**Tracked robot chassis**

**Who needs it and why**
- Schools and small labs order it from our catalogue as a moving base for their own controller, motor driver and sensors.
- Pupils are hard on it. They should replace a worn piece, not the chassis.
- It is a cheap product, and cost matters in every choice.

**What it must do**
- Carry 1 kg over level indoor floors at 0.4 m/s or more.
- Turn on the spot with that load, on carpet too, for a few seconds at a time, without shedding a track.
- Survive a pupil holding a track still under power.
- Have running gear that looks like a tank's.

**Limits**
- At most 215 mm wide, 180 mm long and 70 mm high.
- At most 650 g with its cells.
- At least 10 mm of clearance under the body.
- Dry, dusty rooms, with floors sometimes damp from mopping.

**What it must fit**
- Two protected 18650 cells (18.4 x 68 mm) in series, 7.4 V, changed without tools.
- The buyer's boards, on M3 screws, on a flat area of at least 120 x 60 mm.
- The buyer's two-channel driver, by plugs. Supply and motor leads must not fit each other's place on it.
- Other motors that buyers own, so it needs their hole patterns:
  - TT hobby motor: a 4.2 mm hole 11 mm from the shaft, and two 3 mm holes 17.5 mm apart, 20.5 mm from the shaft.
  - 25 mm gear motor: two 3 mm holes 17 mm apart, centred on the shaft.

**Service**
- A motor is changed, and a damaged track mended, with hand tools and no soldering.

**Making it**
- 3,000 a year.
- We make educational robots. Our moulding press is small and takes pieces up to about 60 mm across. Assembly is by hand.

## Design

## What 1 kg asks of each track

I expect about 0.56 kg with cells, so the loaded chassis weighs 1.56 kg, or 15.3 N. The drive wheels will have a radius of about 24 mm.

- **Straight ahead:** with drag at 7 % of the weight, each track needs 15.3 x 0.07 / 2 x 0.024 = 0.013 N m. I allow 0.02.
- **Turning on carpet:** the weight rests under the end wheels, 51 mm from the middle, and the tracks are 149 mm apart. At friction 0.7, scrubbing takes 0.7 x 15.3 x 0.051 / 0.149 x 0.024 = 0.088 N m. With drag that is 0.10 N m. On a smooth floor, at 0.3, it is 0.05 N m.

Turning sizes the motor.

## Four layout choices

| Choice | Taken | Also weighed | Why it loses |
|---|---|---|---|
| Motors | one at each end, facing opposite ways | both at one end | Two motors are 2 x 44 = 88 mm over their tags, against 72.2 mm inside the frame. Widening it gives 209 mm of the allowed 215, which leaves 3 mm per motor for soldered leads. It also puts 200 g at one end. |
| Support | one sprocket and one idler a side | sprung road wheels between them | They would spread the weight and halve the scrubbing, but the floors are level and the motors can give the extra torque for seconds. The added wheels and axles cost more than they bring. |
| Track | pinned links | one-piece rubber belt | One tear scraps the belt. A link can be changed. |
| Frame | one folded sheet | moulded tub | At 135 mm long it is over twice what the press takes. |

The left running gear is the right one turned half round, so no piece is mirrored.

## The motor sets the heights

I buy a 33 mm gear motor with an 18.7:1 spur gearbox. Its figures on 7.4 V are estimates.

| | Needed | Given |
|---|---|---|
| Driving | 0.02 N m | 0.07 rated |
| Turn, smooth floor | 0.05 N m | 0.07 rated |
| Turn, carpet | 0.10 N m | 0.16 at stall, for seconds only |

One turn moves the track 20 x 7.5 = 150 mm, so 205 rpm gives 0.51 m/s unloaded. Loaded, it should keep about 0.45 m/s.

The shaft lies 20 mm under the deck's top. That leaves 1.6 mm between the 33 mm body and the 1.9 mm sheet. The motor's underside is then 11.8 mm above the floor.

## A track that closes and stays on

The wheel centres are 101.8 mm apart along the floor. The path of the pins is 2 x 101.8 + π x (24.0 + 25.7) = 359.7 mm, less about 0.6 because links are chords. Forty-eight links of 7.5 mm make 360 mm, which leaves just under 1 mm of slack.

The M4 idler axle shifts 1 mm each way in an 8 mm hole, so it takes up 2 mm of loop each way. A washer with a 6 mm spigot limits the shift.

Two horns on each link run between the idler's tyres with 0.6 and 0.7 mm of play. The outer ring's teeth have 1.5 mm each side in their windows, so outward the idler steers first. Inward, the inner ring's teeth also meet the link at 0.6 mm. The teeth also taper 0.7 mm on each face, to guide a wandering link back.

The horns reach to 17.3 mm from the sprocket's axis. The sprocket therefore needs a waist between its two toothed rings, and a plain two-part mould cannot release that shape in one piece. I split it at the waist. Keys hold the teeth in phase, and one M3 screw clamps both halves to the coupling.

## Wheels that hang outside the frame

All four wheels are overhung.

- **Motor bushes:** at stall the track pulls 0.16 / 0.024 = 6.7 N. With 3.8 N of weight the resultant is 7.7 N. On the outer ring it acts 48 mm outside the front bush. With 14.5 mm between bushes, the front one carries 7.7 x 62.5 / 14.5 = 33 N.
- **Idler axle:** both runs of a stalled track can pull, 13.3 N in all. With the weight that is 13.8 N. On the outer tyre, 37.6 mm from the nut, it gives 519 N mm, or about 170 MPa at the M4 thread's root. With the whole 15.3 N on that wheel it is about 250 MPa. A steel socket screw yields above 600.
- **Frame:** if the whole 15.3 N stands on one sprocket's outer ring, the moment is about 710 N mm. Through the fullest row of holes in a tab, with 19.9 mm of metal left, that is about 60 MPa. Where a slot runs beside the bend, 7 mm of sheet past each of its ends would see 84 MPa if it took the whole moment. This aluminium yields near 190.

## How the pieces are made

| Piece | In one chassis | Material | Process | What it asks of the shape |
|---|---|---|---|---|
| Deck | 1 | aluminium 5052-H32 | laser and bend | reliefs beside the bends |
| Track link | 96 | acetal | moulded | open grooves in the middle, so the slides stay short |
| Track pin | 96 | stainless steel 304 | headed wire | point, knurl and head in line |
| Sprocket halves | 2 + 2 | ABS | moulded | split at the waist |
| Idler drum, wheel, face | 2 each | ABS | moulded | cored walls, crush ribs for the press fits |
| Coupling | 2 | aluminium 6061-T6 | turned, flats milled | round body |
| Pilot washer | 2 | free-cutting steel 11SMnPb30 | turned | one chucking |

At 288,000 links a year a mould is the only sensible way. Rivet and bolt heads for the tank look come out of the moulds with no extra work.

Bought parts are the gear motors, cells, screws, nuts, plain washers, cell holder, fuses, thermal switches, connectors, clips, wire and foam tape.

## Cells, leads and a held track

The holder is 40.4 mm wide and lies crosswise in the 56.8 mm between the motors. It opens downward, so cells change by hand. Foam tape 3 mm thick leaves room for its leads.

The cells end in a socket and each motor in a pin plug, so they cannot be swapped at the driver. The cells' socket does fit a motor's plug directly, which simply runs that motor.

A cold stall draws about 0.93 A, only twice the 0.45 A of rated torque. No resettable fuse can hold the one when warm and surely trip on the other when cold. I lay a 0.9 A disc on each motor's end cap, where the motor's heat lowers its trip point. A 1.2 A fuse guards the supply lead.

A disc trips only when its end cap is at about 70 to 85 °C, and by then the bare motor can may burn a pupil who reaches in for the cells. So each can also carries a thermal switch, glued along its side and wired in series with the disc. It opens at 45 °C, give or take 5. Driving makes about 1 W of heat, which I expect to warm the motor by 9 °C. In a room at 30 °C that leaves 1 °C to the earliest switch, too little for an estimate, so the warming must be measured with 1 kg aboard before the switch's rating is settled.

On a held track the latest switch opens at 50 °C, and it lags the can by perhaps 3. By my estimate the rotor is then 45 °C hotter than the can and holds 10 of the motor's 49 J/K, so after the current stops it adds 45 x 10 / 49 = 9 °C. The can peaks near 62 °C. Bare metal burns skin in about a second at 65 °C, but in ten seconds at 55. With only 3 °C to the one-second figure, even a quick touch isn't shown to be safe; for a hand that grips the can, the need is still missed. The can needs an insulating sleeve, and a held-track test must settle its thickness before release. The model doesn't have this sleeve.

## Putting it together, and taking it apart

1. Glue the thermal switches to the motors, solder leads, fuses and switches, and crimp the connectors, on the bench.
2. Build each idler on its axle. Fit it while the motor's place is empty, so a straight driver reaches the inner nut.
3. Tape in the holder, supply fuse and clips.
4. Screw in the motors, then push on each sprocket with its coupling and tighten the set screw.
5. Wrap the pinned bands round the wheels and press in the last pins.
6. Ease the inner nut with an open spanner, shift the axle to set the sag, and tighten.
7. Slide the leads into their clips and put the cells in.

To change a motor, punch out one pin, loosen the set screw, pull the sprocket, undo three screws, slide the leads out of their clip and unplug them.

## Against the brief

| Target | Verdict |
|---|---|
| 215 x 180 x 70 mm | met: 193 x 163 x 61 at most, with the idlers shifted |
| 650 g with cells | met: about 564 g (motors 200, cells 92, the rest 272) |
| 10 mm clearance | met: 11.8 mm |
| 1 kg payload | deck and idler axle hold by calculation; plastic wheels and motor bushes to be tested |
| 0.4 m/s loaded | about 0.45 by estimate on 7.4 V, but only 0.40 on 6.7 V; to be tested with low cells and a driver, and geared faster if it falls short |
| Turn on carpet | 0.10 of 0.16 N m by estimate; to be tested |
| Tracks stay on | to be tested |
| Held track | missed until the can has its sleeve and the cut-out latches: by estimate the can peaks near 62 °C and may burn a hand that grips it; the switch acts on a warm motor and the fuse only on a hot one; to be tested |
| Flat area, M3 boards | met: 135 x 68 mm against 120 x 60, but 8 of the 14 small holes and slots have little or no room for a nut |
| Cells, driver plugs, motor hole patterns | met: 18.7 mm bays take the 18.4 mm cells by hand; the supply has sockets, the motors pins; holes 11 and 20.5 mm from the shaft suit the TT motor, and a pair 17 mm apart the 25 mm one |
| Service without soldering | met, if a spare motor comes with its leads, fuse, thermal switch and plug fitted |
| Tank look | ten spokes, rivet and bolt heads; for the buyer to judge |
| Moulded pieces to 60 mm | met: the largest is 51 mm |
| Dust and damp floors | to be tested; nothing is sealed |
| Low cost | not costed |

These weak spots remain:

- Steady spinning on carpet with 1 kg exceeds the rated torque, and in time opens the thermal switches. On a smooth floor it makes about 1.9 W of heat, or 17 °C, so the earliest switch opens there too in a room above 23 °C.
- An opened switch closes by itself as the motor cools, so a track still under power can start again unasked. It closes well below the point where it opens, so in a hot room it may stay open for long. The unasked start is an open hazard: the cut-out must latch until the power is switched off, or the buyer must be asked whether the driver can do that.
- The idlers run as dry ABS on a steel screw and will wear. A running test must show how fast, and whether they need a bush.
- The take-up covers a pitch error of only 2 / 48 = 0.04 mm a link. Beyond that a long track sags more or loses a link, and a short one runs tight or will not close. The first mouldings' pitch must be measured, and the mould corrected to suit.
- Five of the eight small deck holes and three of the six slots lie over a motor or the cell holder, with little or no room for a nut.
- The motor screws' heads stand 0.66 mm proud, because the tab's edge limits the countersink.

design.py (build123d, millimetres) builds the pieces and their assembly, and ends with product, the parts list, where each made piece names the folder of its shop programs. Its other words: bodies: what moves as one, the first standing still; joins: how the copies of a body hold; joints: a tree, each at 0 in the pose drawn; loops: pins that close a linkage; couples: gears, screws, belts and cables; rolls: how it runs on the floor; cables: drawn only; order: each copy with the way it comes from, and how far; show: about six seconds of the product at work; along: threaded on before the wire is fixed; carries: the load of its use; yearly: how many are made in a year; spec: the ratings, loads, sizes and flows of such a product; drives: what moves each axis; tools: tool points with their payload. Part 1 of 2:

FILE: design.py
"""Tracked robot chassis: a folded deck, two gear motors and two pinned plastic tracks.

x to the right, y to the front, z up. The left running gear is the right one turned half round about z.
"""

from functools import cache
from math import acos, atan2, cos, degrees, dist, hypot, pi, radians, sin, tan

from build123d import *


DRAFT, BLEND = 1, 0.5  # degrees on moulded walls, and the radius of their inside corners
CHAMFER = 0.4

# ---- Track link: x across it from the inner edge, y from its own pin to the next, z toward the ground side
TRACK_INNER, TRACK_W = 52.5, 44
LINKS, PITCH = 48, 7.5
PIN_D, PIN_L, SEAT_BORE, RUN_BORE = 1, 41, 1.1, 1.2  # a link holds its own pin and turns on the next
RUN_Y = PITCH - (RUN_BORE - PIN_D) / 2  # the play lies on the slack side, so a taut track keeps the sprocket's pitch
KNURL_D, KNURL_L = 1.14, 2.2  # mean diameter of a diamond knurl: 0.04 tight, 3.6 % of the eye's bore
POINT_D, POINT_L, PIN_HEAD_D, PIN_HEAD_H = 0.5, 0.8, 1.6, 0.3  # the point finds the eyes, the head stops the press
PIN_SINK, EYE_CHAMFER = 0.1, 0.2  # of the head below the outer eye's end; at the eyes' mouths
PIN_NECK = PIN_L - PIN_HEAD_H
PIN_OUTLINE = [(0, 0), (POINT_D / 2, 0), (PIN_D / 2, POINT_L), (PIN_D / 2, PIN_NECK - KNURL_L - EYE_CHAMFER), (KNURL_D / 2, PIN_NECK - KNURL_L),
               (KNURL_D / 2, PIN_NECK), (PIN_HEAD_D / 2, PIN_NECK), (PIN_HEAD_D / 2, PIN_L), (0, PIN_L)]
KNUCKLE_R, LINK_PLAY = 1.4, 0.25
KNUCKLES = [(4.9, 8.7), (13.5, 19), (23.9, 27.3), (34.5, 38.1)]
GROUSER_L, GROUSER_H, GROUSER_W, GROUSER_RAMP = 41.3, 4.3, 1.8, 4.5
NOTCHES, NOTCH_W, NOTCH_H = (11.1, 21.4, 30.9), 2.6, 0.6
PLATE_T, STUB_L = 1, 3.3
RIB_T, RIB_H, PAD_FLARE = 0.8, 2.6, 1.1
WINDOW = (28.4, 33.4)
CLEAT_Z = (2.2, 3.3)
HORNS, HORN_H, HORN_L, HORN_T = (10.9, 23.8), 5, 3, 1.6
SWING_R = KNUCKLE_R + 0.3  # room for the neighbour's knuckle
BARS = list(zip([0] + [b + LINK_PLAY for _, b in KNUCKLES], [a - LINK_PLAY for a, _ in KNUCKLES] + [GROUSER_L]))
PIN_WAYS = [(0, SEAT_BORE, BARS), (RUN_Y, RUN_BORE, KNUCKLES)]
HEAD_SEAT = GROUSER_L - PIN_SINK - PIN_HEAD_H
# Cones at the outer eyes as (y, from x, to x, from diameter, to diameter): the head's recess, and a lead-in to each bore
MOUTHS = [(0, HEAD_SEAT, GROUSER_L, PIN_HEAD_D + PIN_SINK, PIN_HEAD_D + EYE_CHAMFER),
          (0, HEAD_SEAT - EYE_CHAMFER, HEAD_SEAT, SEAT_BORE, SEAT_BORE + EYE_CHAMFER),
          (RUN_Y, KNUCKLES[-1][1] - EYE_CHAMFER, KNUCKLES[-1][1], RUN_BORE, RUN_BORE + 2 * EYE_CHAMFER)]
GATE_X, GATE_D, GATE_RING_D, MARK_DEPTH = 18.3, 0.9, 1.4, 0.1  # the gate's pip on the grouser; it and the ejectors leave marks

# ---- Sprocket: z outward from the face of its inner ring
SPROCKET_X, TEETH, SPOKES = 53.2, 20, 10
PITCH_R = PITCH / 2 / sin(pi / TEETH)
SPROCKET_TURN = 180 / TEETH  # as it stands, a gap between teeth points straight down
ROOT_R, TIP_R = PITCH_R - KNUCKLE_R - 0.03, 25.6
TOOTH_ROOT_W, TOOTH_TIP_W = 4.2, 1.6
TOOTH_TAPER = 0.7  # off each face at the tip, so that a tooth steers a track that has walked aside back onto the ring
RING_T, RING_SPAN, RING_BORE_R = 2, 29.2, 18
BAND_R, BAND_H, RIVET_R, RIVET_D = (19.2, 21.6), 0.4, 20.4, 1
RIVET_BACK_R = 21.7  # the rivets on the faces between the rings
WAIST_R, FLARE_R, FLARE_ARC, SEAM_Z, SHELL_T = 13, 21, 16, 15.6, 1.6
BOSS_D, BOSS_Z, COLLAR_R = 10.4, 3, 9.5
FLOOR_Z, FLOOR_T = 11, 1.5
HUB_R, HUB_ROOT_R, HUB_BORE, HUB_Z = 9.8, 11.2, 9.4, 28.5
SPOKE_W = (3.6, 1)  # at the waist, at the face
KEY_W, KEY_H, HUB_WALL, SLIP = 3, 2, 1.3, 0.2
GATE_ROOM, GATE_POCKET_D = 0.5, 2.4  # room for what is left of a gate, under the outer half's hub and round the idler's face
M3_CLEAR, M3_TAP_DRILL = 3.4, 2.5

# ---- Idler: z outward from the face of its drum
IDLER_X, IDLER_R, IDLER_WALL = 52, 24, 1.4
DRUM_W, DRUM_WEB_Z, DRUM_EDGE = 10, 1.5, 0.5
RIDGE_R, RIDGE_H, LUG_R, LUG_D, LUG_H = (8, 9), 0.6, 10, 4, 1  # on the drum's web
SLEEVE_D, SLEEVE_L, AXLE_BORE = 6.5, 9.5, 4.2
BORE_DRAFT = 0.1  # a side, toward each end of the bore
STUB_D, STUB_Z = 6.5, 9.5
HORN_PLAY, HORN_LEAD = 0.7, 0.5  # from the outer horn to the wheel, under half the play of a tooth in its window; the tyres' chamfer toward the horns
TUBE_D, WHEEL_W, WHEEL_EDGE, WEB_T = 9.2, 4, 0.8, 1.2
WHEEL_Z = TRACK_INNER + HORNS[1] + HORN_T / 2 + HORN_PLAY - IDLER_X
FACE_Z = WHEEL_Z + WHEEL_W - WEB_T / 2
FACE_R, FACE_RISE, FACE_HUB_R, FACE_BORE = 21.5, 1.3, 8.5, 8
BOLTS, BOLT_R, BOLT_D, BOLT_H = 6, 6.4, 1.6, 0.7
CUP_D, HEAD_Z = 10.4, 23
SEAT_L, CUP_SEAT_L, JOURNAL_L, END_PLAY = 5, 3, 3, 0.2
PRESS, CRUSH_RIBS, CRUSH_RIB_D, RIB_ROOT_PLAY = 0.2, 8, 0.8, 0.1  # only the ribs of stub and cup are tight

# ---- Axles
SHAFT_Y, SHAFT_Z = 51.4, PITCH_R + GROUSER_H
TYRE_PLAY = 0.05  # between the idler's tyres and the links
WRAP_R = hypot(IDLER_R + TYRE_PLAY + KNUCKLE_R, PITCH / 2)  # of the pins round the idler
AXLE_Y, AXLE_Z = -50.4, WRAP_R + GROUSER_H  # all four wheels stand level, and the loop has about 1 mm of slack

# ---- Deck: z = 0 is its top
SHEET_T = 1.9
DECK_L, DECK_W, DECK_CORNER = 135, 72.4, 2
TAB_X, TAB_Y, TAB_DEPTH, TAB_CORNER, BEND_R = 38, (25, 65.5), 35, 6, 1.9
RELIEF_W = 1.6  # a relief beside each bend
SHAFT_DROP = 20
DECK_Z = SHAFT_Z + SHAFT_DROP
CABLE_HOLE = (0, 41.5, 14)
DECK_HOLES, DECK_HOLE_D = [(0, 25.5), (0, 6.5), (28, -11.5), (-28, -11.5), (21, -27), (21, -54), (-21, -39.5), (-21, -54)], 4
SLOTS, SLOT_W = [(13, 22, 60.5), (28.3, 26, 59.5), (28.3, -60.5, -27.5)], 4  # x each side, from y, to y
# Tab holes as (toward the middle, downward, diameter) from the shaft or the axle: the TT hobby motor's pattern, and the 25GA's 17 mm pair
TT_HOLES = [(11, 0, 4.2), (20.5, -8.75, 3), (20.5, 8.75, 3)]
GA25_HOLES = [(6, 6, 3), (-6, -6, 3)]
AXLE_HOLE_D, SHAFT_HOLE_D = 8, 11
TAKE_UP = 1  # the axle is shifted so far each way in its hole, to set the track's sag
PILOT_D, PILOT_L, PILOT_BORE = AXLE_HOLE_D - 2 * TAKE_UP, SHEET_T - 0.2, 4.2  # the outer washer's spigot ends that shift, and backs the inner washer
COUNTERSINK_D = 5.4  # the tab's edge leaves no room for more, so the heads stand a little proud

# ---- 33GB-520 gear motor: z along the shaft from the mounting face, x from its middle toward the shaft
MOTOR_D, GEARHEAD_L, CAN_L, CAP_L = 33, 16, 19.5, 2.5
SHAFT_OFFSET, SHAFT_D, SHAFT_FLAT, SHAFT_L, SHAFT_CHAMFER = 6.5, 5, 2, 13, 0.5
MOUNT_R, MOUNT_ANGLES = 13, (60, 180, 300)
CAN_D, CAN_T, CAP_BOSS_D, CAP_BOSS_L = 32.8, 0.8, 7, 3
NOSE_D, NOSE_L, MOUNT_DEPTH = 10, 1.5, 5
TAG_R, TAG_L, TAG_W, TAG_T = 12, 6, 2.6, 0.4
TAG_PAD, CAP_WINDOW, CAP_SLOT = (3, 5, 0.8), (3, 4, 1), (3, 1, 1)  # radial, across, deep: on the end cap
CAP_SLOT_R, CAP_SLOT_ANGLE, STAKE = 14, 25, (0.4, 1.6, 1.2)  # four stakes in the gearhead's rim hold the motor's plate
TIE_R, TIE_ANGLES, TIE_HEAD = 14.2, (100, 280), (3.6, 1.6)  # the two M2 screws that shut the gearhead
CASE_T, FRONT_T, GEAR_PLATE_T = 1.2, 2.2, 2
GEAR_PIN_D, TAIL_D, FRONT_BUSH_D, BUSH_D = 1.5, 3, 8, 5
STAGES = [(0.4, 13, 28), (0.4, 12, 25), (0.4, 12, 25), (0.5, 12, 24)]  # module, pinion, wheel from the rotor on: 18.7 to 1
LAYERS = [(-13.7, -11.3), (-11, -8.7), (-8.4, -6.1), (-5.8, -2.5)]  # z of each stage's wheel
FIRST_GEAR_ANGLE, THIRD_GEAR_ANGLE, BACKLASH = 135, 210, 0.05
ROTOR_SHAFT_D, ROTOR_R, CORE_Z, MAGNET_Z, AIR_GAP = 2, 11.5, (-29, -21), (-31, -19), 0.4
COMMUTATOR_D, COMMUTATOR_Z = 5, (-35.3, -31.8)
CAN_END = -GEARHEAD_L - CAN_L
CAP_END = CAN_END - CAP_L
MOUNTS = [(MOUNT_R * cos(radians(a)), MOUNT_R * sin(radians(a))) for a in MOUNT_ANGLES]
MOTOR_X = TAB_X - SHEET_T

# ---- Coupling: z outward from the end that faces the tab
COUPLING_D, COUPLING_L = 11, 17
SPIGOT_D, SPIGOT_AF = 7, 5.5
SPIGOT_L = FLOOR_Z - BOSS_Z  # it reaches the socket's floor, so the screw clamps through solid plastic
SET_SCREW_Z, TAP_L = 3.4, 7
COUPLING_X = SPROCKET_X + BOSS_Z - COUPLING_L
COUPLING_BORE_L = MOTOR_X + SHAFT_L - COUPLING_X  # its flat floor stops on the shaft's end, which lines the sprocket up with the idler

# ---- Cell holder: z up from its back, x along the cells
HOLDER_L, HOLDER_W, HOLDER_H, HOLDER_WALL, HOLDER_SIDE_H = 74.6, 40.4, 19, 1.4, 13
HOLDER_AT = (0.7, 1.5)
CELL_D, CELL_L, CELL_PITCH, CELL_Z = 18.4, 68, 19.4, 10.2  # 18650 cells, 3 longer for their protection circuit
BAY_D, LIP_GAP = 18.7, 17.6
EYELET_D, EYELET_T, EYELET_SHANK, STRIP_W, STRIP_T = 5, 0.6, 3, 4.4, 0.3
TERMINAL_L = (CELL_PITCH + STRIP_W) / 2 - 0.3
SPRING_L = HOLDER_L - 2 * HOLDER_WALL - EYELET_T - CELL_L  # fitted; 10 long when free
SPRING_R, SPRING_WIRE, SPRING_COILS = 3, 0.5, 3
PAD_W, TAPE_T = 12.7, 3  # foam mounting squares; the holder's two leads lie between them, free even with the foam at half its height
PADS = [(x, y) for x in (-20.6, -3, 28) for y in (-11.5, 10.5)]

# ---- Wiring, in the strips of the deck that have no holes: a nut under any hole or slot clears it, and so does a screw 12 long
LEAD_D = 1.4  # 24 AWG
CLIP_W, CLIP_L, CLIP_T, FINGER_L = 8, 13, 1, 6
CLIP_TAPE_W, CLIP_TAPE_T = 7, 0.6
CLIP_X, CLIP_Y = {"right": -20.6, "left": 12.9}, 33  # for each motor's leads
FUSE_L, FUSE_W, FUSE_T, FUSE_AT = 21, 5.6, 1.6, (4.8, -29.7)  # over its shrink sleeve
DISC_D, DISC_T, LEG_D, LEG_PITCH = 11.7, 3.1, 0.5, 5.1  # a motor's own fuse
DISC_AT, LEG_SLANT, LEG_BEND_R = (6.5, -7.5), 35, 1  # it lies flat on the end cap, between the boss, the rim and the tag's pad
TAG_LEG_X = TAG_R + (TAG_T + LEG_D) / 2
FREE_LEG_X = TAG_LEG_X - LEG_PITCH * cos(radians(LEG_SLANT))
SWITCH_L, SWITCH_W, SWITCH_T, SWITCH_WAY = 20, 7.5, 3.5, 1.8  # a motor's thermal switch; its two leads lie so far above and below its middle
# JST SM wire-to-wire housings, two ways at 2.5: y from the crimps to the mouth, latch downward
WAY_PITCH, PLUG_L, MATED_L, CONTACT_W = 2.5, 14, 7, 0.64
SOCKET_W, SOCKET_H, SHROUD_T, LATCH_W, PLUG_KEY = 5.5, 4, 1, 3, 0.6
PLUG_Y, PLUG_DROP = 45, 6.5  # a motor plug's crimp end, and its middle under the sheet
SOCKET_AT = (14, -52, 22)  # the cells' socket hangs lower, with room for fingers all round

NUT_H, WASHER_D, WASHER_T, FLAT_HEAD_D, SET_SCREW_L = 3.2, 12, 1, 6.72, 4
FROM_BASE = (Align.CENTER, Align.CENTER, Align.MIN)


def polar(r, angle, centre=(0, 0)):
    return centre[0] + r * cos(radians(angle)), centre[1] + r * sin(radians(angle))


def lean(length):
    """What a wall of this length loses to draft."""
    return length * tan(radians(DRAFT))


def turned(*points, mode=Mode.ADD):
    """Revolves an outline of (r, z) about z, into the part that is being built. A third number rounds that corner."""
    with BuildSketch(Plane.XZ) as outline:
        Polygon(*[point[:2] for point in points], align=None)
        for r, z, radius in [point for point in points if len(point) == 3]:
            fillet(outline.vertices().sort_by_distance((r, z, 0))[0], radius)
    revolve(outline.sketch, Axis.Z, mode=mode)


def rod(d, z0, z1, at=(0, 0), mode=Mode.ADD):
    """A cylinder from z0 to z1, into the part that is being built."""
    with Locations((*at, min(z0, z1))):
        Cylinder(d / 2, abs(z1 - z0), align=FROM_BASE, mode=mode)


def block(x, y, z, mode=Mode.ADD):
    """A box between three pairs of limits, into the part that is being built."""
    with Locations((min(x), min(y), min(z))):
        Box(*(abs(b - a) for a, b in (x, y, z)), align=Align.MIN, mode=mode)


# ======================================================================== deck

def tab_holes(motor):
    """Plain holes of a tab as (toward the middle, downward, diameter) from the shaft's place."""
    if motor:
        return [(0, 0, SHAFT_HOLE_D), *TT_HOLES, *GA25_HOLES]
    return [(inward + SHAFT_Y + AXLE_Y, down + SHAFT_Z - AXLE_Z, d) for inward, down, d in [(0, 0, AXLE_HOLE_D), *TT_HOLES]]


def deck_top(edge):
    """The flat top with its slots and holes; at the tabs it reaches x = edge."""
    bend_x = TAB_X - SHEET_T - BEND_R
    with BuildSketch() as top:
        RectangleRounded(2 * bend_x, DECK_L, DECK_CORNER)
        RectangleRounded(DECK_W, 2 * (TAB_Y[0] - RELIEF_W), DECK_CORNER / 2)
        with GridLocations(1, sum(TAB_Y), 1, 2):
            Rectangle(2 * edge, TAB_Y[1] - TAB_Y[0])
        with Locations(CABLE_HOLE[:2]):
            Circle(CABLE_HOLE[2] / 2, mode=Mode.SUBTRACT)
        with Locations(*DECK_HOLES):
            Circle(DECK_HOLE_D / 2, mode=Mode.SUBTRACT)
        for x, y0, y1 in SLOTS:
            with Locations((x, (y0 + y1) / 2), (-x, (y0 + y1) / 2)):
                SlotOverall(y1 - y0, SLOT_W, rotation=90, mode=Mode.SUBTRACT)
    return top.sketch


def make_deck():
    outer_r = BEND_R + SHEET_T
    with BuildPart() as tabs:
        for end, motor in ((1, True), (-1, False)):
            middle, width = end * sum(TAB_Y) / 2, TAB_Y[1] - TAB_Y[0]
            with BuildSketch(Plane.XZ.offset(-middle)):
                with Locations((TAB_X - outer_r, -outer_r)):
                    Circle(outer_r)
                    Circle(BEND_R, mode=Mode.SUBTRACT)
                    Rectangle(outer_r, outer_r, align=Align.MIN, mode=Mode.INTERSECT)
            extrude(amount=width / 2, both=True)
            with BuildSketch(Plane.YZ.offset(TAB_X)) as tab:
                with Locations((middle, -outer_r)):
                    Rectangle(width, TAB_DEPTH - outer_r, align=(Align.CENTER, Align.MAX))
                fillet(tab.vertices().group_by(Axis.Y)[0], TAB_CORNER)
                for inward, down, d in tab_holes(motor):
                    with Locations((end * (SHAFT_Y - inward), -SHAFT_DROP - down)):
                        Circle(d / 2, mode=Mode.SUBTRACT)
            extrude(amount=-SHEET_T)
        with Locations(Plane.YZ.offset(TAB_X)), Locations(*[(SHAFT_Y - SHAFT_OFFSET + x, y - SHAFT_DROP) for x, y in MOUNTS]):
            CounterSinkHole(M3_CLEAR / 2, COUNTERSINK_D / 2, SHEET_T, 90)
    with BuildPart() as deck:
        extrude(deck_top(TAB_X - outer_r), amount=-SHEET_T)
        with PolarLocations(0, 2):
            add(tabs.part)
    return deck.part


# ======================================================================== track

def along_pin(y, x0, x1, r, mode=Mode.ADD):
    """A cylinder on one of a link's two pin axes, into the part that is being built."""
    with Locations(Plane.YZ.offset(x0)), Locations((y, 0)):
        Cylinder(r, x1 - x0, align=FROM_BASE, mode=mode)


def make_track_link():
    inside, floor = -KNUCKLE_R, PLATE_T - KNUCKLE_R
    near, far = SWING_R, PITCH - SWING_R
    with BuildPart() as pads:  # a tapered frame of ribs leads from the grouser to each knuckle
        with BuildSketch(Plane.XY.offset(floor)):
            for a, b in KNUCKLES:
                Polygon((a - PAD_FLARE, 0), (b + PAD_FLARE, 0), (b + PAD_FLARE, near), (b, far), (b, PITCH), (a, PITCH), (a, far), (a - PAD_FLARE, near), align=None)
                Polygon((a - LINK_PLAY, 0), (b + LINK_PLAY, 0), (b + LINK_PLAY, near), (b - RIB_T, far), (a + RIB_T, far), (a - LINK_PLAY, near), align=None, mode=Mode.SUBTRACT)
        extrude(amount=RIB_H - floor)
        with BuildSketch(Plane.YZ):
            with BuildLine():
                Polyline((PITCH / 2, KNUCKLE_R), (PITCH, KNUCKLE_R), (PITCH, floor), (0, floor), (0, RIB_H), (GROUSER_W / 2, RIB_H))
                TangentArc((PITCH / 2, KNUCKLE_R), (GROUSER_W / 2, RIB_H), tangent=(-1, 0))
            make_face()
        extrude(amount=TRACK_W, mode=Mode.INTERSECT)
    with BuildPart() as grouser:
        with BuildSketch(Plane.XZ) as side:
            Polygon((0, 0), (GROUSER_L, 0), (GROUSER_L, SWING_R), (GROUSER_L - GROUSER_RAMP / 2, GROUSER_H), (GROUSER_RAMP / 2, GROUSER_H), (0, SWING_R), align=None)
            fillet(side.vertices().group_by(Axis.Y)[-1], GROUSER_RAMP)
            with Locations(*[(x, GROUSER_H) for x in NOTCHES]):
                Trapezoid(NOTCH_W + 2 * NOTCH_H, 2 * NOTCH_H, 60, rotation=180, mode=Mode.SUBTRACT)
            for a, b in KNUCKLES:
                with Locations(((a + b) / 2, 0)):
                    Rectangle(b - a + 2 * LINK_PLAY, 2 * SWING_R, mode=Mode.SUBTRACT)
        extrude(amount=GROUSER_W, both=True)
        with BuildSketch(Plane.YZ):
            Trapezoid(GROUSER_W + 2 * lean(GROUSER_H), GROUSER_H, 90 - DRAFT, align=(Align.CENTER, Align.MIN))
        extrude(amount=GROUSER_L, mode=Mode.INTERSECT)
    with BuildPart() as link:
        block((STUB_L, TRACK_W), (near, far), (inside, floor))
        block(WINDOW, (0, PITCH), (inside, floor), mode=Mode.SUBTRACT)
        for a, b in BARS:
            along_pin(0, a, b, KNUCKLE_R)
        for a, b in [(STUB_L, BARS[0][1]), *BARS[1:3], (BARS[3][0], WINDOW[0]), (WINDOW[1], BARS[3][1]), (BARS[4][0], KNUCKLES[3][1] + PAD_FLARE)]:
            block((a, b), (0, near), (inside, floor))
        for a, b in KNUCKLES:
            along_pin(PITCH, a, b, KNUCKLE_R)
            block((a, b), (far, PITCH), (inside, floor))
        add(pads.part)
        add(grouser.part)
        for (_, a), (b, _) in zip(KNUCKLES[:2], KNUCKLES[1:3]):  # ties between the pads
            block((a, b), (far - 1.5 * RIB_T, far - RIB_T / 2), (floor, KNUCKLE_R - PLATE_T / 2))
        with BuildSketch(Plane.XZ.offset(-PITCH / 2)):  # cleat over the sprocket window
            with Locations((sum(WINDOW) / 2, floor)):
                Trapezoid(WINDOW[1] - WINDOW[0] + 2 * PLATE_T, CLEAT_Z[1] - floor, 90 - 3 * DRAFT, align=(Align.CENTER, Align.MIN))
                Trapezoid(WINDOW[1] - WINDOW[0], CLEAT_Z[0] - floor, 90 - 3 * DRAFT, align=(Align.CENTER, Align.MIN), mode=Mode.SUBTRACT)
        extrude(amount=PLATE_T / 2, both=True)
        for y in (near, far - RIB_T):  # gussets of the outer tab
            with BuildSketch(Plane.XZ.offset(-y)):
                Polygon((KNUCKLES[3][1], floor), (TRACK_W, floor), (TRACK_W, 0), (KNUCKLES[3][1], KNUCKLE_R - PLATE_T / 2), align=None)
            extrude(amount=-RIB_T)
        block((TRACK_W - RIB_T, TRACK_W), (near, far), (floor, 0))  # the tab's rim
        for x in HORNS:
            with BuildSketch(Plane.YZ.offset(x - HORN_T)) as horn:
                with Locations((PITCH / 2, inside)):
                    Trapezoid(HORN_L, HORN_H, 90 - 4 * DRAFT, rotation=180, align=(Align.CENTER, Align.MIN))
                fillet(horn.vertices().group_by(Axis.Y)[0], HORN_L / 4)
            blade = extrude(amount=2 * HORN_T, mode=Mode.PRIVATE)
            with BuildSketch(Plane.XZ):
                with Locations((x, inside)):
                    Trapezoid(HORN_T, HORN_H, 90 - 3 * DRAFT, rotation=180, align=(Align.CENTER, Align.MIN))
            add(blade & extrude(amount=-PITCH, mode=Mode.PRIVATE))
        for a, b in (KNUCKLES[0], KNUCKLES[1], KNUCKLES[3]):  # ejector marks
            rod(2.4, inside, inside + MARK_DEPTH, ((a + b) / 2, PITCH / 2), Mode.SUBTRACT)
        rod(GATE_RING_D, GROUSER_H - MARK_DEPTH, GROUSER_H, (GATE_X, 0), Mode.SUBTRACT)
        rod(GATE_D, GROUSER_H - MARK_DEPTH, GROUSER_H, (GATE_X, 0))
        for y, bore, spans in PIN_WAYS:  # closed eyes at the edges, open grooves between them
            along_pin(y, 0, TRACK_W, bore / 2, mode=Mode.SUBTRACT)
            for a, b in spans[1:-1]:
                block((a, b), (y - bore / 2, y + bore / 2), (inside, 0), mode=Mode.SUBTRACT)
        for y, x0, x1, d0, d1 in MOUTHS:
            with Locations(Plane.YZ.offset(x0)), Locations((y, 0)):
                Cone(d0 / 2, d1 / 2, x1 - x0, align=FROM_BASE, mode=Mode.SUBTRACT)
    return link.part


def make_track_pin():
    with BuildPart() as pin:
        turned(*PIN_OUTLINE)
    return pin.part


def halve(too_small, low, high):
    """The value between low and high at which too_small turns false."""
    for _ in range(32):
        low, high = ((low + high) / 2, high) if too_small((low + high) / 2) else (low, (low + high) / 2)
    return low


def pin_path(sag_r):
    """The right track's line of pins, as (y, z) by the distance from under the sprocket: back along the floor, round the idler, forward in a sag of that radius, and round the sprocket."""
    sprocket, idler = (SHAFT_Y, SHAFT_Z), (AXLE_Y, AXLE_Z)
    span, to_idler, to_sprocket = dist(idler, sprocket), sag_r + WRAP_R, sag_r + PITCH_R
    leave = atan2(SHAFT_Z - AXLE_Z, SHAFT_Y - AXLE_Y) + acos((span**2 + to_idler**2 - to_sprocket**2) / (2 * span * to_idler))
    above = polar(to_idler, degrees(leave), idler)
    meet = atan2(above[1] - SHAFT_Z, above[0] - SHAFT_Y)
    arcs = [(idler, WRAP_R, 1.5 * pi, leave), (above, sag_r, leave + pi, meet + pi), (sprocket, PITCH_R, meet, -1.5 * pi)]

    def place(s):
        if s < SHAFT_Y - AXLE_Y:
            return SHAFT_Y - s, GROUSER_H
        s -= SHAFT_Y - AXLE_Y
        for centre, r, start, end in arcs:
            if s <= r * abs(end - start) or centre is sprocket:
                return polar(r, degrees(start + (s if end > start else -s) / r), centre)
            s -= r * abs(end - start)
    return place


@cache
def track_pins(turn):
    """The right track's pins when its sprocket has turned forward by less than a tooth. The top run sags until the loop closes."""
    seated = polar(PITCH_R, 360 / TEETH - 90 - turn, (SHAFT_Y, SHAFT_Z))

    def lay(sag_r):
        place, pins = pin_path(sag_r), [seated]
        s = halve(lambda t: dist(place(t), seated) < PITCH, 0, PITCH)
        for _ in range(LINKS):
            pins.append(place(s))
            s = halve(lambda t: dist(place(t), pins[-1]) < PITCH, s, s + 2 * PITCH)
        return pins[1:]
    return lay(halve(lambda r: lay(r)[-1][1] > seated[1], 100, 1000))


def link_poses(turn):
    """(y, z, slope) of each link of the right track when its sprocket has turned forward so many degrees."""
    teeth, rest = divmod(turn, 360 // TEETH)
    pins = track_pins(rest)
    pins = [pins[(k + teeth) % LINKS] for k in range(LINKS + 1)]
    return [(*a, degrees(atan2(b[1] - a[1], b[0] - a[0]))) for a, b in zip(pins, pins[1:])]


# ======================================================================== sprocket

def toothed_ring(bore_r):
    with BuildSketch() as tooth:
        Polygon((ROOT_R - 0.3, -TOOTH_ROOT_W / 2), (TIP_R, -TOOTH_TIP_W / 2), (TIP_R, TOOTH_TIP_W / 2), (ROOT_R - 0.3, TOOTH_ROOT_W / 2), align=None)
        fillet(tooth.vertices().group_by(Axis.X)[-1], TOOTH_TIP_W / 2)
    with BuildPart() as ring:
        with BuildSketch():
            Circle(ROOT_R)
            with PolarLocations(0, TEETH):
                add(tooth.sketch)
            Circle(bore_r, mode=Mode.SUBTRACT)
        extrude(amount=RING_T)
        for face, way in ((0, 1), (RING_T, -1)):
            turned((ROOT_R + SLIP, face), (TIP_R + SLIP, face), (TIP_R + SLIP, face + way * TOOTH_TAPER), (TIP_R, face + way * TOOTH_TAPER), mode=Mode.SUBTRACT)
    return ring.part


def rivets(r, z, way):
    """A rivet's head at each tooth, up or down from the face at z, into the part that is being built."""
    with Locations(Plane((0, 0, z), (1, 0, 0), (0, 0, way))), PolarLocations(r, TEETH):
        Cone(RIVET_D / 2, RIVET_D / 3, BAND_H, align=FROM_BASE)


def two_flats(d, across):
    with BuildSketch() as section:
        Circle(d / 2)
        Rectangle(across, d, mode=Mode.INTERSECT)
    return section.sketch


def make_sprocket_inner():
    """The half toward the deck: a riveted ring on a closed bell, with the coupling's socket."""
    mouth_r, cup_r, top = FLARE_R - SHELL_T, WAIST_R - SHELL_T, FLOOR_Z + FLOOR_T
    mouth = SLIP / 2 + lean(SPIGOT_L)  # the socket's play at its mouth; draft closes it to a tenth at the floor
    with BuildPart() as half:
        with BuildSketch(Plane.XZ) as section:
            with BuildLine():
                Polyline((mouth_r, 0), (FLARE_R, 0), (FLARE_R, RING_T))
                RadiusArc((FLARE_R, RING_T), (WAIST_R, SEAM_Z), FLARE_ARC)
                Polyline((WAIST_R, SEAM_Z), (cup_r, SEAM_Z), (cup_r - lean(SEAM_Z - top), top), (M3_CLEAR / 2, top), (M3_CLEAR / 2, BOSS_Z),
                         (BOSS_D / 2, BOSS_Z), (BOSS_D / 2 + lean(FLOOR_Z - BOSS_Z), FLOOR_Z - 1), (COLLAR_R, FLOOR_Z - 1), (COLLAR_R + lean(1), FLOOR_Z), (cup_r + 0.5, FLOOR_Z))
                RadiusArc((cup_r + 0.5, FLOOR_Z), (mouth_r, 1), -FLARE_ARC - SHELL_T)
                Line((mouth_r, 1), (mouth_r, 0))
            make_face()
            fillet([section.vertices().sort_by_distance(corner)[0] for corner in ((BOSS_D / 2, FLOOR_Z - 1, 0), (cup_r + 0.5, FLOOR_Z, 0))], BLEND)
        revolve(axis=Axis.Z)
        add(toothed_ring(FLARE_R - 1))
        turned((mouth_r, 0), (BAND_R[1], 0), (BAND_R[1], -BAND_H), (mouth_r, -BAND_H))
        rivets(RIVET_R, -BAND_H, -1)
        rivets(RIVET_BACK_R, RING_T, 1)
        extrude(Plane.XY.offset(BOSS_Z) * two_flats(SPIGOT_D + mouth, SPIGOT_AF + mouth), amount=SPIGOT_L, taper=DRAFT / 2, mode=Mode.SUBTRACT)
        for side in (1, -1):  # keys that hold the two rings in phase
            block((side * (cup_r - 2.5), side * (cup_r + 0.5)), (-KEY_W / 2, KEY_W / 2), (top, top + KEY_H))
        for side in (1, -1):  # pockets for the outer half's gate, whichever way it is keyed
            rod(GATE_POCKET_D, top - GATE_ROOM, top, (0, side * HUB_BORE / 2), Mode.SUBTRACT)
    return half.part


def flare_of_outer():
    """The room inside the outer half's flare, from the seam to the face of its ring."""
    with BuildPart() as flare:
        with BuildSketch(Plane.XZ):
            with BuildLine():
                RadiusArc((WAIST_R, SEAM_Z), (FLARE_R, RING_SPAN), FLARE_ARC)
                Polyline((FLARE_R, RING_SPAN), (FLARE_R, RING_SPAN + RING_T), (0, RING_SPAN + RING_T), (0, SEAM_Z), (WAIST_R, SEAM_Z))
            make_face()
        revolve(axis=Axis.Z)
    return flare.part


def make_sprocket_outer():
    """The half that shows: a riveted ring on ten spokes, round a cored hub."""
    face, foot, wall = RING_SPAN + RING_T, FLOOR_Z + FLOOR_T, HUB_WALL
    spigot_r, bore_r = WAIST_R - SHELL_T - SLIP / 2, HUB_BORE / 2
    with BuildPart() as spokes:
        with BuildSketch(Plane.YZ.offset(HUB_R - 1)):
            with Locations((0, SEAM_Z)):
                Trapezoid(SPOKE_W[0], face - SEAM_Z, degrees(atan2(2 * (face - SEAM_Z), SPOKE_W[0] - SPOKE_W[1])), align=(Align.CENTER, Align.MIN))
        spoke = extrude(amount=FLARE_R, mode=Mode.PRIVATE)
        with PolarLocations(0, SPOKES):
            add(spoke)
        turned((RING_BORE_R - lean(face - SEAM_Z), SEAM_Z), (TIP_R, SEAM_Z), (TIP_R, face), (RING_BORE_R, face))
        add(flare_of_outer(), mode=Mode.INTERSECT)
        with BuildSketch(Plane.XZ):  # the spokes' ridges arch from the sunken hub up to the ring
            with BuildLine():
                RadiusArc((HUB_R - 0.5, HUB_Z - 1), (RING_BORE_R + 0.5, face - 1), FLARE_ARC)
                Polyline((RING_BORE_R + 0.5, face - 1), (TIP_R, face - 1), (TIP_R, SEAM_Z), (HUB_R - 0.5, SEAM_Z), (HUB_R - 0.5, HUB_Z - 1))
            make_face()
        revolve(axis=Axis.Z, mode=Mode.INTERSECT)
    with BuildPart() as half:
        turned((0, foot), (spigot_r - lean(SEAM_Z - foot), foot), (spigot_r, SEAM_Z), (HUB_ROOT_R, SEAM_Z), (HUB_R, HUB_Z - BAND_H), (HUB_R - 2, HUB_Z - BAND_H), (HUB_R - 2, HUB_Z), (0, HUB_Z))
        add(spokes.part)
        add(Pos(0, 0, RING_SPAN) * toothed_ring(RING_BORE_R + 0.2))
        turned((BAND_R[0], face), (BAND_R[1], face), (BAND_R[1], face + BAND_H), (BAND_R[0], face + BAND_H))
        rivets(RIVET_R, face + BAND_H, 1)
        rivets(RIVET_BACK_R, RING_SPAN, -1)
        turned((0, foot), (M3_CLEAR / 2, foot), (M3_CLEAR / 2, foot + FLOOR_T), (bore_r - lean(HUB_Z - foot), foot + FLOOR_T, BLEND), (bore_r, HUB_Z), (0, HUB_Z), mode=Mode.SUBTRACT)
        turned((bore_r + wall - lean(HUB_Z - foot), foot), (spigot_r - wall, foot), (HUB_R - wall, HUB_Z - RING_T, BLEND), (bore_r + wall, HUB_Z - RING_T, BLEND), mode=Mode.SUBTRACT)
        for side in (1, -1):
            block((side * (spigot_r - 3), side * WAIST_R), (-(KEY_W + SLIP) / 2, (KEY_W + SLIP) / 2), (foot, foot + KEY_H + SLIP), mode=Mode.SUBTRACT)
    return half.part


def make_coupling():
    top, r = COUPLING_L + SPIGOT_L, COUPLING_D / 2
    with BuildPart() as coupling:
        turned((0, 0), (r - CHAMFER, 0), (r, CHAMFER), (r, COUPLING_L - CHAMFER), (r - CHAMFER, COUPLING_L), (SPIGOT_D / 2, COUPLING_L),
               (SPIGOT_D / 2, top - CHAMFER), (SPIGOT_D / 2 - CHAMFER, top), (0, top))
        turned((0, 0), (SHAFT_D / 2 + CHAMFER, 0), (SHAFT_D / 2, CHAMFER), (SHAFT_D / 2, COUPLING_BORE_L), (0, COUPLING_BORE_L), mode=Mode.SUBTRACT)
        rod(M3_TAP_DRILL, 0, top, mode=Mode.SUBTRACT)
        rod(3, top - TAP_L, top, mode=Mode.SUBTRACT)
        for side in (1, -1):
            block((side * SPIGOT_AF / 2, side * r), (-r, r), (COUPLING_L, top), mode=Mode.SUBTRACT)
        with Locations(Plane.XZ), Locations((0, SET_SCREW_Z)):
            Cylinder(3 / 2, r, align=FROM_BASE, mode=Mode.SUBTRACT)
    return coupling.part


# ======================================================================== idler

def crush_ribs(bore, z0, z1):
    """Round ribs that a bore of this size flattens, into the part that is being built."""
    with BuildSketch(Plane.XY.offset(z0)) as ribs:
        with PolarLocations((bore + PRESS - CRUSH_RIB_D) / 2, CRUSH_RIBS):
            Circle(CRUSH_RIB_D / 2)
    extrude(ribs.sketch, amount=z1 - z0)


def make_idler_drum():
    """The wide inner tyre, with the sleeve that spaces it from the tab."""
    web, rim_r, bore_r, step = DRUM_WEB_Z + IDLER_WALL, IDLER_R - IDLER_WALL, AXLE_BORE / 2, DRUM_WEB_Z / 2
    stub_r = (STUB_D - RIB_ROOT_PLAY) / 2
    with BuildPart() as drum:
        turned((bore_r, DRUM_EDGE), (bore_r + BORE_DRAFT, -SLEEVE_L), (SLEEVE_D / 2 - BORE_DRAFT, -SLEEVE_L), (SLEEVE_D / 2, DRUM_WEB_Z, BLEND),
               (rim_r - 3, DRUM_WEB_Z, BLEND), (rim_r - 2.5, step), (rim_r - 0.5, step, BLEND), (rim_r, 0), (IDLER_R - DRUM_EDGE, 0), (IDLER_R, DRUM_EDGE),
               (IDLER_R - lean(DRUM_W), DRUM_W - HORN_LEAD), (IDLER_R - lean(DRUM_W) - HORN_LEAD, DRUM_W), (rim_r, DRUM_W), (rim_r - lean(DRUM_W), web, BLEND),
               (stub_r, web, BLEND / 2), (stub_r - lean(STUB_Z - web), STUB_Z), (bore_r + BORE_DRAFT, STUB_Z))
        crush_ribs(STUB_D, web, web + SEAT_L)
        with BuildSketch(Plane.XY.offset(DRUM_WEB_Z)):
            Circle(RIDGE_R[1])
            Circle(RIDGE_R[0], mode=Mode.SUBTRACT)
        extrude(amount=-RIDGE_H)
        with Locations((0, 0, DRUM_WEB_Z - LUG_H)), PolarLocations(LUG_R, 3, 90):
            Cylinder(LUG_D / 2, LUG_H, align=FROM_BASE)
            Cylinder(LUG_D / 4, LUG_H, align=FROM_BASE, mode=Mode.SUBTRACT)
    return drum.part


def make_idler_wheel():
    """The thin outer tyre on a dished web, with the tube that reaches the drum. The tube is cored out up to a short journal, which runs on the axle."""
    foot, top, rim_r = DRUM_WEB_Z + IDLER_WALL, WHEEL_Z + WHEEL_W, IDLER_R - IDLER_WALL
    seat, hub, hub_r = HEAD_Z - WEB_T, FACE_Z + FACE_RISE, CUP_D / 2 + WEB_T
    socket_r, socket_end, bore_r = STUB_D / 2, seat - JOURNAL_L, AXLE_BORE / 2
    with BuildPart() as wheel:
        turned((socket_r + CHAMFER / 2, foot), (TUBE_D / 2 - 2 * BORE_DRAFT, foot), (TUBE_D / 2, seat - WEB_T, BLEND), (hub_r, seat - WEB_T, BLEND), (hub_r + lean(hub - seat), hub - WEB_T, BLEND),
               (rim_r - lean(WHEEL_W), FACE_Z - WEB_T, BLEND), (rim_r, WHEEL_Z),
               (IDLER_R - lean(WHEEL_W) - HORN_LEAD, WHEEL_Z), (IDLER_R - lean(WHEEL_W), WHEEL_Z + HORN_LEAD), (IDLER_R, top - WHEEL_EDGE), (IDLER_R - WHEEL_EDGE, top),
               (FACE_R + GATE_ROOM + BORE_DRAFT, top), (FACE_R + GATE_ROOM, FACE_Z), (FACE_R, FACE_Z), (FACE_HUB_R, hub),
               (CUP_D / 2 + CHAMFER, hub), (CUP_D / 2, hub - CHAMFER), (CUP_D / 2, hub - CUP_SEAT_L), (CUP_D / 2 - BORE_DRAFT, seat, BLEND / 2),
               (bore_r, seat), (bore_r + lean(JOURNAL_L), socket_end), (socket_r - lean(socket_end - foot - SEAT_L), socket_end, BLEND), (socket_r, foot + SEAT_L), (socket_r, foot + CHAMFER))
    return wheel.part


def make_idler_face():
    """The grey wheel disc: its cup is pressed into the wheel, and the axle's head keeps it in."""
    seat, cup_r, hub = HEAD_Z - WEB_T, (CUP_D - RIB_ROOT_PLAY) / 2, FACE_Z + FACE_RISE
    top = hub + WEB_T + 0.3
    mouth_r = FACE_BORE / 2 + lean(top - HEAD_Z)
    with BuildPart() as face:
        turned((AXLE_BORE / 2, seat), (cup_r - CHAMFER / 2, seat), (cup_r, hub, BLEND / 2), (FACE_HUB_R, hub), (FACE_R, FACE_Z), (FACE_R, FACE_Z + WEB_T),
               (FACE_HUB_R, hub + WEB_T), (FACE_HUB_R, top), (mouth_r + CHAMFER, top), (mouth_r, top - CHAMFER), (FACE_BORE / 2, HEAD_Z, BLEND / 2), (AXLE_BORE / 2, HEAD_Z))
        crush_ribs(CUP_D, hub - CUP_SEAT_L, hub)
        with BuildSketch(Plane.XY.offset(top)):
            with PolarLocations(BOLT_R, BOLTS):
                RegularPolygon(BOLT_D / 2, 6)
        extrude(amount=BOLT_H)
    return face.part


def make_pilot_washer():
    """The axle's outer washer; z = 0 lies on the tab, and its spigot stands in the tab's hole."""
    bore_r, pilot_r = PILOT_BORE / 2, PILOT_D / 2
    with BuildPart() as washer:
        turned((bore_r + CHAMFER / 2, -PILOT_L), (pilot_r - CHAMFER / 2, -PILOT_L), (pilot_r, CHAMFER / 2 - PILOT_L), (pilot_r, 0), (WASHER_D / 2, 0),
               (WASHER_D / 2, WASHER_T), (bore_r, WASHER_T), (bore_r, CHAMFER / 2 - PILOT_L))
    return washer.part

# ======================================================================== gear motor, bought as one unit

def gear_centres():
    """Rotor, three compound gears and output shaft, each at its centre distance from the one before."""
    gaps = [module * (pinion + wheel) / 2 for module, pinion, wheel in STAGES]
    first, third = polar(gaps[0], FIRST_GEAR_ANGLE), polar(gaps[3], THIRD_GEAR_ANGLE, (SHAFT_OFFSET, 0))
    toward = degrees(atan2(third[1] - first[1], third[0] - first[0]) - acos(dist(first, third) / (gaps[1] + gaps[2])))
    return [(0, 0), first, polar(gaps[1], toward, first), third, (SHAFT_OFFSET, 0)]


def gear_turns():
    """The angle at which each of them stands in mesh with the next."""
    turns = [SPROCKET_TURN]
    for (_, pinion, wheel), a, b in reversed(list(zip(STAGES, GEAR_CENTRES, GEAR_CENTRES[1:]))):
        line = degrees(atan2(a[1] - b[1], a[0] - b[0]))
        turns.insert(0, line + 180 + 180 / pinion - (turns[0] - line) * wheel / pinion)
    return turns


GEAR_CENTRES = gear_centres()
TIES = [polar(TIE_R, angle) for angle in TIE_ANGLES]


def spur(module, teeth, z0, z1):
    """A 20 degree involute gear with a tooth on x, into the part that is being built."""
    pitch_r = module * teeth / 2
    base_r, tip_r, root_r = pitch_r * cos(radians(20)), pitch_r + module, pitch_r - 1.25 * module

    def half(r):
        roll = acos(base_r / r)
        return degrees((pi * module / 2 - BACKLASH / 2) / (2 * pitch_r) + tan(radians(20)) - radians(20) - tan(roll) + roll)
    with BuildSketch(Plane.XY.offset(z0)) as outline:
        with BuildLine():
            for k in range(teeth):
                middle = k * 360 / teeth
                for way in (1, -1):
                    Line(polar(root_r, middle + way * half(base_r)), polar(base_r, middle + way * half(base_r)))
                    ThreePointArc(*[polar(r, middle + way * half(r)) for r in (base_r, pitch_r, tip_r)])
                Line(polar(tip_r, middle - half(tip_r)), polar(tip_r, middle + half(tip_r)))
                Line(polar(root_r, middle + half(base_r)), polar(root_r, middle + 360 / teeth - half(base_r)))
        make_face()
    extrude(outline.sketch, amount=z1 - z0, dir=(0, 0, 1))


def make_gearhead():
    plate_top = GEAR_PLATE_T - GEARHEAD_L
    with BuildPart() as head:
        rod(MOTOR_D, -GEARHEAD_L, 0)
        chamfer(head.edges().filter_by(GeomType.CIRCLE), CHAMFER)
        rod(MOTOR_D - 2 * CASE_T, -GEARHEAD_L, -FRONT_T, mode=Mode.SUBTRACT)
        rod(NOSE_D, 0, NOSE_L, GEAR_CENTRES[-1])
        rod(FRONT_BUSH_D, -FRONT_T, NOSE_L, GEAR_CENTRES[-1], Mode.SUBTRACT)
        for at in MOUNTS:
            rod(5.5, -MOUNT_DEPTH - 1, -FRONT_T, at)
            rod(3, -MOUNT_DEPTH, 0, at, Mode.SUBTRACT)
        for at in GEAR_CENTRES[1:-1]:
            rod(GEAR_PIN_D, -FRONT_T, -1, at, Mode.SUBTRACT)
        for at in TIES:
            rod(4, plate_top, -FRONT_T, at)
            rod(2.1, plate_top, 0, at, Mode.SUBTRACT)
        with Locations((0, 0, -FRONT_T)), PolarLocations(MOTOR_D / 2, 2, TIE_ANGLES[0]):
            Box(2 * (MOTOR_D / 2 - TIE_R) + 4, 4, FRONT_T, align=FROM_BASE, mode=Mode.SUBTRACT)
        with Locations((0, 0, -GEARHEAD_L)), PolarLocations(MOTOR_D / 2, 4, 45):
            Box(2 * STAKE[0], *STAKE[1:], align=FROM_BASE, mode=Mode.SUBTRACT)
    return head.part


def make_gear_plate():
    with BuildPart() as plate:
        rod(MOTOR_D - 2 * CASE_T, -GEARHEAD_L, GEAR_PLATE_T - GEARHEAD_L)
        holes = [(BUSH_D + 2 * CAN_T, (0, 0)), (BUSH_D, GEAR_CENTRES[-1]), *[(GEAR_PIN_D, at) for at in GEAR_CENTRES[1:-1]], *[(1.8, at) for at in TIES]]
        for d, at in holes:
            rod(d, -GEARHEAD_L, 0, at, Mode.SUBTRACT)
    return plate.part


def make_gearhead_screw():
    with BuildPart() as screw:
        rod(1.8, -GEARHEAD_L, -FRONT_T)
        rod(TIE_HEAD[0], -FRONT_T, TIE_HEAD[1] - FRONT_T)
        with Locations((0, 0, TIE_HEAD[1] - FRONT_T)), PolarLocations(0, 2, 0, 180):
            Box(2.2, 0.5, 1.6, mode=Mode.SUBTRACT)
    return screw.part


def make_gear_pin():
    with BuildPart() as pin:
        rod(GEAR_PIN_D, -GEARHEAD_L, -1)
    return pin.part


def bush(d, bore, length):
    with BuildPart() as ring:
        rod(d, 0, length)
        rod(bore, 0, length, mode=Mode.SUBTRACT)
    return ring.part


def make_output_bush():
    return bush(FRONT_BUSH_D, SHAFT_D, FRONT_T + NOSE_L + 0.2)


def make_tail_bush():
    return bush(BUSH_D, TAIL_D, GEAR_PLATE_T)


def make_rotor_bush():
    return bush(BUSH_D, ROTOR_SHAFT_D, GEAR_PLATE_T)


def compound_gear(stage):
    """The wheel of one stage with the pinion of the next, on a sleeve that fills its pin."""
    with BuildPart() as gear:
        rod(2.6, LAYERS[0][0] - 0.2, LAYERS[-1][1] + 0.2)
        spur(STAGES[stage][0], STAGES[stage][2], *LAYERS[stage])
        spur(*STAGES[stage + 1][:2], LAYERS[stage][1], LAYERS[stage + 1][1])
        rod(GEAR_PIN_D + 0.04, -GEARHEAD_L, 0, mode=Mode.SUBTRACT)
    return gear.part


def make_first_gear():
    return compound_gear(0)


def make_second_gear():
    return compound_gear(1)


def make_third_gear():
    return compound_gear(2)


def make_output_shaft():
    with BuildPart() as shaft:
        rod(SHAFT_D - 0.03, LAYERS[-1][0], SHAFT_L)
        chamfer(shaft.edges().sort_by(Axis.Z)[-1], SHAFT_CHAMFER)
        rod(TAIL_D + 1, LAYERS[0][0] - 0.2, LAYERS[-1][0])
        rod(TAIL_D - 0.03, 0.2 - GEARHEAD_L, LAYERS[0][0])
        spur(STAGES[-1][0], STAGES[-1][2], *LAYERS[-1])
        block((-SHAFT_D, SHAFT_D), (-SHAFT_D, -SHAFT_FLAT), (2 * NOSE_L, SHAFT_L), Mode.SUBTRACT)
    return shaft.part


def cap_lugs(mode):
    """Four lugs of the end cap, and their notches in the can."""
    with BuildSketch(Plane.XY.offset(CAN_END)) as lugs:
        with PolarLocations(CAN_D / 2, 2, 70):
            Rectangle(4, 3)
        with PolarLocations(CAN_D / 2, 2, 110):
            Rectangle(4, 3)
        Circle(CAN_D / 2, mode=Mode.INTERSECT)
    extrude(lugs.sketch, amount=2, mode=mode)


def make_motor_can():
    with BuildPart() as can:
        rod(CAN_D, CAN_END, -GEARHEAD_L)
        fillet(can.edges().sort_by(Axis.Z)[-1], CAN_T)
        rod(CAN_D - 2 * CAN_T, CAN_END, -GEARHEAD_L - CAN_T, mode=Mode.SUBTRACT)
        rod(BUSH_D + 2 * CAN_T, -GEARHEAD_L, GEAR_PLATE_T - GEARHEAD_L)
        rod(BUSH_D, CAN_END, 0, mode=Mode.SUBTRACT)
        cap_lugs(Mode.SUBTRACT)
    return can.part


def make_magnet():
    with BuildPart() as magnet:
        with BuildSketch(Plane.XZ):
            with Locations((ROTOR_R + AIR_GAP, MAGNET_Z[0])):
                Rectangle(CAN_D / 2 - CAN_T - ROTOR_R - AIR_GAP, MAGNET_Z[1] - MAGNET_Z[0], align=Align.MIN)
        revolve(axis=Axis.Z, revolution_arc=120)
    return magnet.part


def make_end_cap():
    with BuildPart() as cap:
        rod(CAN_D, CAP_END, CAN_END)
        rod(CAP_BOSS_D, CAP_END - CAP_BOSS_L, CAP_END)
        rod(CAN_D - 2 * CAN_T, CAN_END, CAN_END + 2)
        rod(CAN_D - 2 * CAN_T - 2, CAN_END - 1, CAN_END + 2, mode=Mode.SUBTRACT)
        cap_lugs(Mode.ADD)
        with Locations((0, 0, CAP_END - TAG_PAD[2])), PolarLocations(TAG_R, 2):
            Box(*TAG_PAD, align=FROM_BASE)
        for size, r, angle in ((CAP_WINDOW, (CAN_D - CAP_WINDOW[0]) / 2, 90), (CAP_SLOT, CAP_SLOT_R, CAP_SLOT_ANGLE)):
            with Locations((0, 0, CAP_END)), PolarLocations(r, 2, angle):
                Box(*size, align=FROM_BASE, mode=Mode.SUBTRACT)
        rod(BUSH_D, CAP_END - 1, CAN_END, mode=Mode.SUBTRACT)
        rod(ROTOR_SHAFT_D + 0.4, CAP_END - 2, CAN_END, mode=Mode.SUBTRACT)
        for side in (1, -1):
            block((side * TAG_R - TAG_T / 2, side * TAG_R + TAG_T / 2), (-TAG_W / 2, TAG_W / 2), (CAP_END - TAG_PAD[2], CAN_END), Mode.SUBTRACT)
    return cap.part


def make_brush():
    """A solder tag through the end cap, and the leaf that lies on the commutator."""
    leaf_z, touch = (COMMUTATOR_Z[0] + 0.5, COMMUTATOR_Z[0] + 2.5), COMMUTATOR_D / 2
    with BuildPart() as brush:
        with BuildSketch(Plane.YZ.offset(TAG_R - TAG_T / 2)) as tag:
            with Locations((0, CAP_END - TAG_L)):
                Rectangle(TAG_W, leaf_z[1] - CAP_END + TAG_L, align=(Align.CENTER, Align.MIN))
            fillet(tag.vertices().group_by(Axis.Y)[0], 1)
            with Locations((0, CAP_END - TAG_L + TAG_W / 2)):
                Circle(0.6, mode=Mode.SUBTRACT)
        extrude(amount=TAG_T)
        block((TAG_R - TAG_T / 2, TAG_R + TAG_T / 2), (0, touch), leaf_z)
        block((-2, TAG_R + TAG_T / 2), (touch, touch + TAG_T / 2), leaf_z)
    return brush.part


def make_rotor():
    """Shaft, three-pole core, commutator and pinion."""
    with BuildPart() as rotor:
        with BuildSketch(Plane.XY.offset(CORE_Z[0])):
            Circle(ROTOR_R)
            Circle(ROTOR_R - 1.3, mode=Mode.SUBTRACT)
            with PolarLocations(ROTOR_R, 3, 60):
                Rectangle(5, 2.5, mode=Mode.SUBTRACT)
            with PolarLocations(ROTOR_R / 2, 3):
                Rectangle(ROTOR_R - 1, 3.4)
            Circle(3)
        extrude(amount=CORE_Z[1] - CORE_Z[0])
        rod(ROTOR_SHAFT_D - 0.03, CAP_END - 1.8, LAYERS[0][1])
        rod(COMMUTATOR_D, *COMMUTATOR_Z)
        rod(ROTOR_SHAFT_D + 1.5, CAP_END + 1.1, -GEARHEAD_L - 0.1)
        spur(*STAGES[0][:2], *LAYERS[0])
    return rotor.part


def make_winding():
    length = CORE_Z[1] - CORE_Z[0]
    with BuildPart() as coil:
        with BuildSketch(Plane.YZ.offset(3.2)):
            with Locations((0, sum(CORE_Z) / 2)):
                RectangleRounded(8.4, length + 5, 2.5)
                Rectangle(3.4, length, mode=Mode.SUBTRACT)
        extrude(amount=5.8)
    return coil.part


# ======================================================================== supply, bought

def make_cell_holder():
    inner_l, rows = HOLDER_L - 2 * HOLDER_WALL, [(side * CELL_PITCH / 2, CELL_Z) for side in (1, -1)]
    with BuildPart() as holder:
        with BuildSketch(Plane.YZ):
            RectangleRounded(HOLDER_W, HOLDER_H, 1.5, align=(Align.CENTER, Align.MIN))
        extrude(amount=HOLDER_L / 2, both=True)
        with BuildSketch(Plane.XZ):  # the sides dip to lips that spring over the cells
            with Locations((0, HOLDER_SIDE_H)):
                Trapezoid(inner_l, HOLDER_H - HOLDER_SIDE_H, 25, rotation=180, align=(Align.CENTER, Align.MAX))
        extrude(amount=HOLDER_W, both=True, mode=Mode.SUBTRACT)
        with BuildSketch(Plane.YZ):
            with Locations(*rows):
                Circle(BAY_D / 2)
                Rectangle(LIP_GAP, HOLDER_H, align=(Align.CENTER, Align.MIN))
        extrude(amount=inner_l / 2, both=True, mode=Mode.SUBTRACT)
        with BuildSketch(Plane.YZ):
            with Locations(*rows):
                Circle(EYELET_SHANK / 2)
        extrude(amount=HOLDER_L, both=True, mode=Mode.SUBTRACT)
        for y, _ in rows:
            rod(3, 0, CELL_Z, (0, y), Mode.SUBTRACT)
        with Locations((0, 0, CELL_Z)), GridLocations(inner_l + STRIP_T, 1, 2, 1):
            Box(STRIP_T, CELL_PITCH + STRIP_W, STRIP_W, mode=Mode.SUBTRACT)
        block((inner_l / 2, HOLDER_L / 2), (-LEAD_D - 0.3, LEAD_D + 0.3), (CELL_Z - 1, CELL_Z + 1), Mode.SUBTRACT)
    return holder.part


def hollow_rivet(under_head):
    """z = 0 is the inside of the end wall."""
    head, shank, outside = EYELET_D / 2, EYELET_SHANK / 2, -HOLDER_WALL
    with BuildPart() as rivet:
        turned((1, EYELET_T), (head, EYELET_T), (head, under_head), (shank, under_head), (shank, outside), (head, outside), (head, outside - STRIP_T), (1, outside - STRIP_T))
    return rivet.part


def make_holder_eyelet():
    """The contact for a cell's plus."""
    return hollow_rivet(0)


def make_holder_rivet():
    """Its head is set over a spring's flattened end coil."""
    return hollow_rivet(STRIP_T)


def strip(length, *eyelets):
    with BuildPart() as contact:
        block((-length / 2, length / 2), (-STRIP_W / 2, STRIP_W / 2), (-STRIP_T, 0))
        for x in eyelets:
            rod(EYELET_SHANK, -STRIP_T, 0, (x, 0), Mode.SUBTRACT)
    return contact.part


def make_holder_strap():
    """Joins the two cells in series."""
    return strip(CELL_PITCH + STRIP_W, -CELL_PITCH / 2, CELL_PITCH / 2)


def make_holder_terminal():
    """From an eyelet to its lead, in the middle of the wall."""
    return strip(TERMINAL_L, (TERMINAL_L - STRIP_W) / 2)


def make_holder_spring():
    """z = 0 is the inside of the end wall; the far end bears on the cell's minus."""
    with BuildPart() as spring:
        with BuildLine():
            coil = Helix((SPRING_L - STRIP_T) / SPRING_COILS, SPRING_L - STRIP_T, SPRING_R, center=(0, 0, STRIP_T))
        with BuildSketch(Plane(coil @ 0, z_dir=coil % 0)):
            Circle(SPRING_WIRE / 2)
        sweep(is_frenet=True)
        rod(CELL_D, STRIP_T, SPRING_L, mode=Mode.INTERSECT)
        turned((EYELET_SHANK / 2, 0), (SPRING_R + SPRING_WIRE, 0), (SPRING_R + SPRING_WIRE, STRIP_T), (EYELET_SHANK / 2, STRIP_T))
    return spring.part


def make_cell():
    r = CELL_D / 2
    with BuildPart() as cell:
        turned((0, 0), (r - 0.4, 0), (r, 0.5), (r, CELL_L - 1.7), (r - 0.4, CELL_L - 1.2), (3.3, CELL_L - 1.2), (3.3, CELL_L), (0, CELL_L))
    return cell.part


def tape(*size):
    with BuildPart() as pad:
        Box(*size, align=FROM_BASE)
    return pad.part


def make_foam_square():
    return tape(PAD_W, PAD_W, TAPE_T)


def make_foam_strip():
    return tape(CLIP_TAPE_W, CLIP_L, CLIP_TAPE_T)
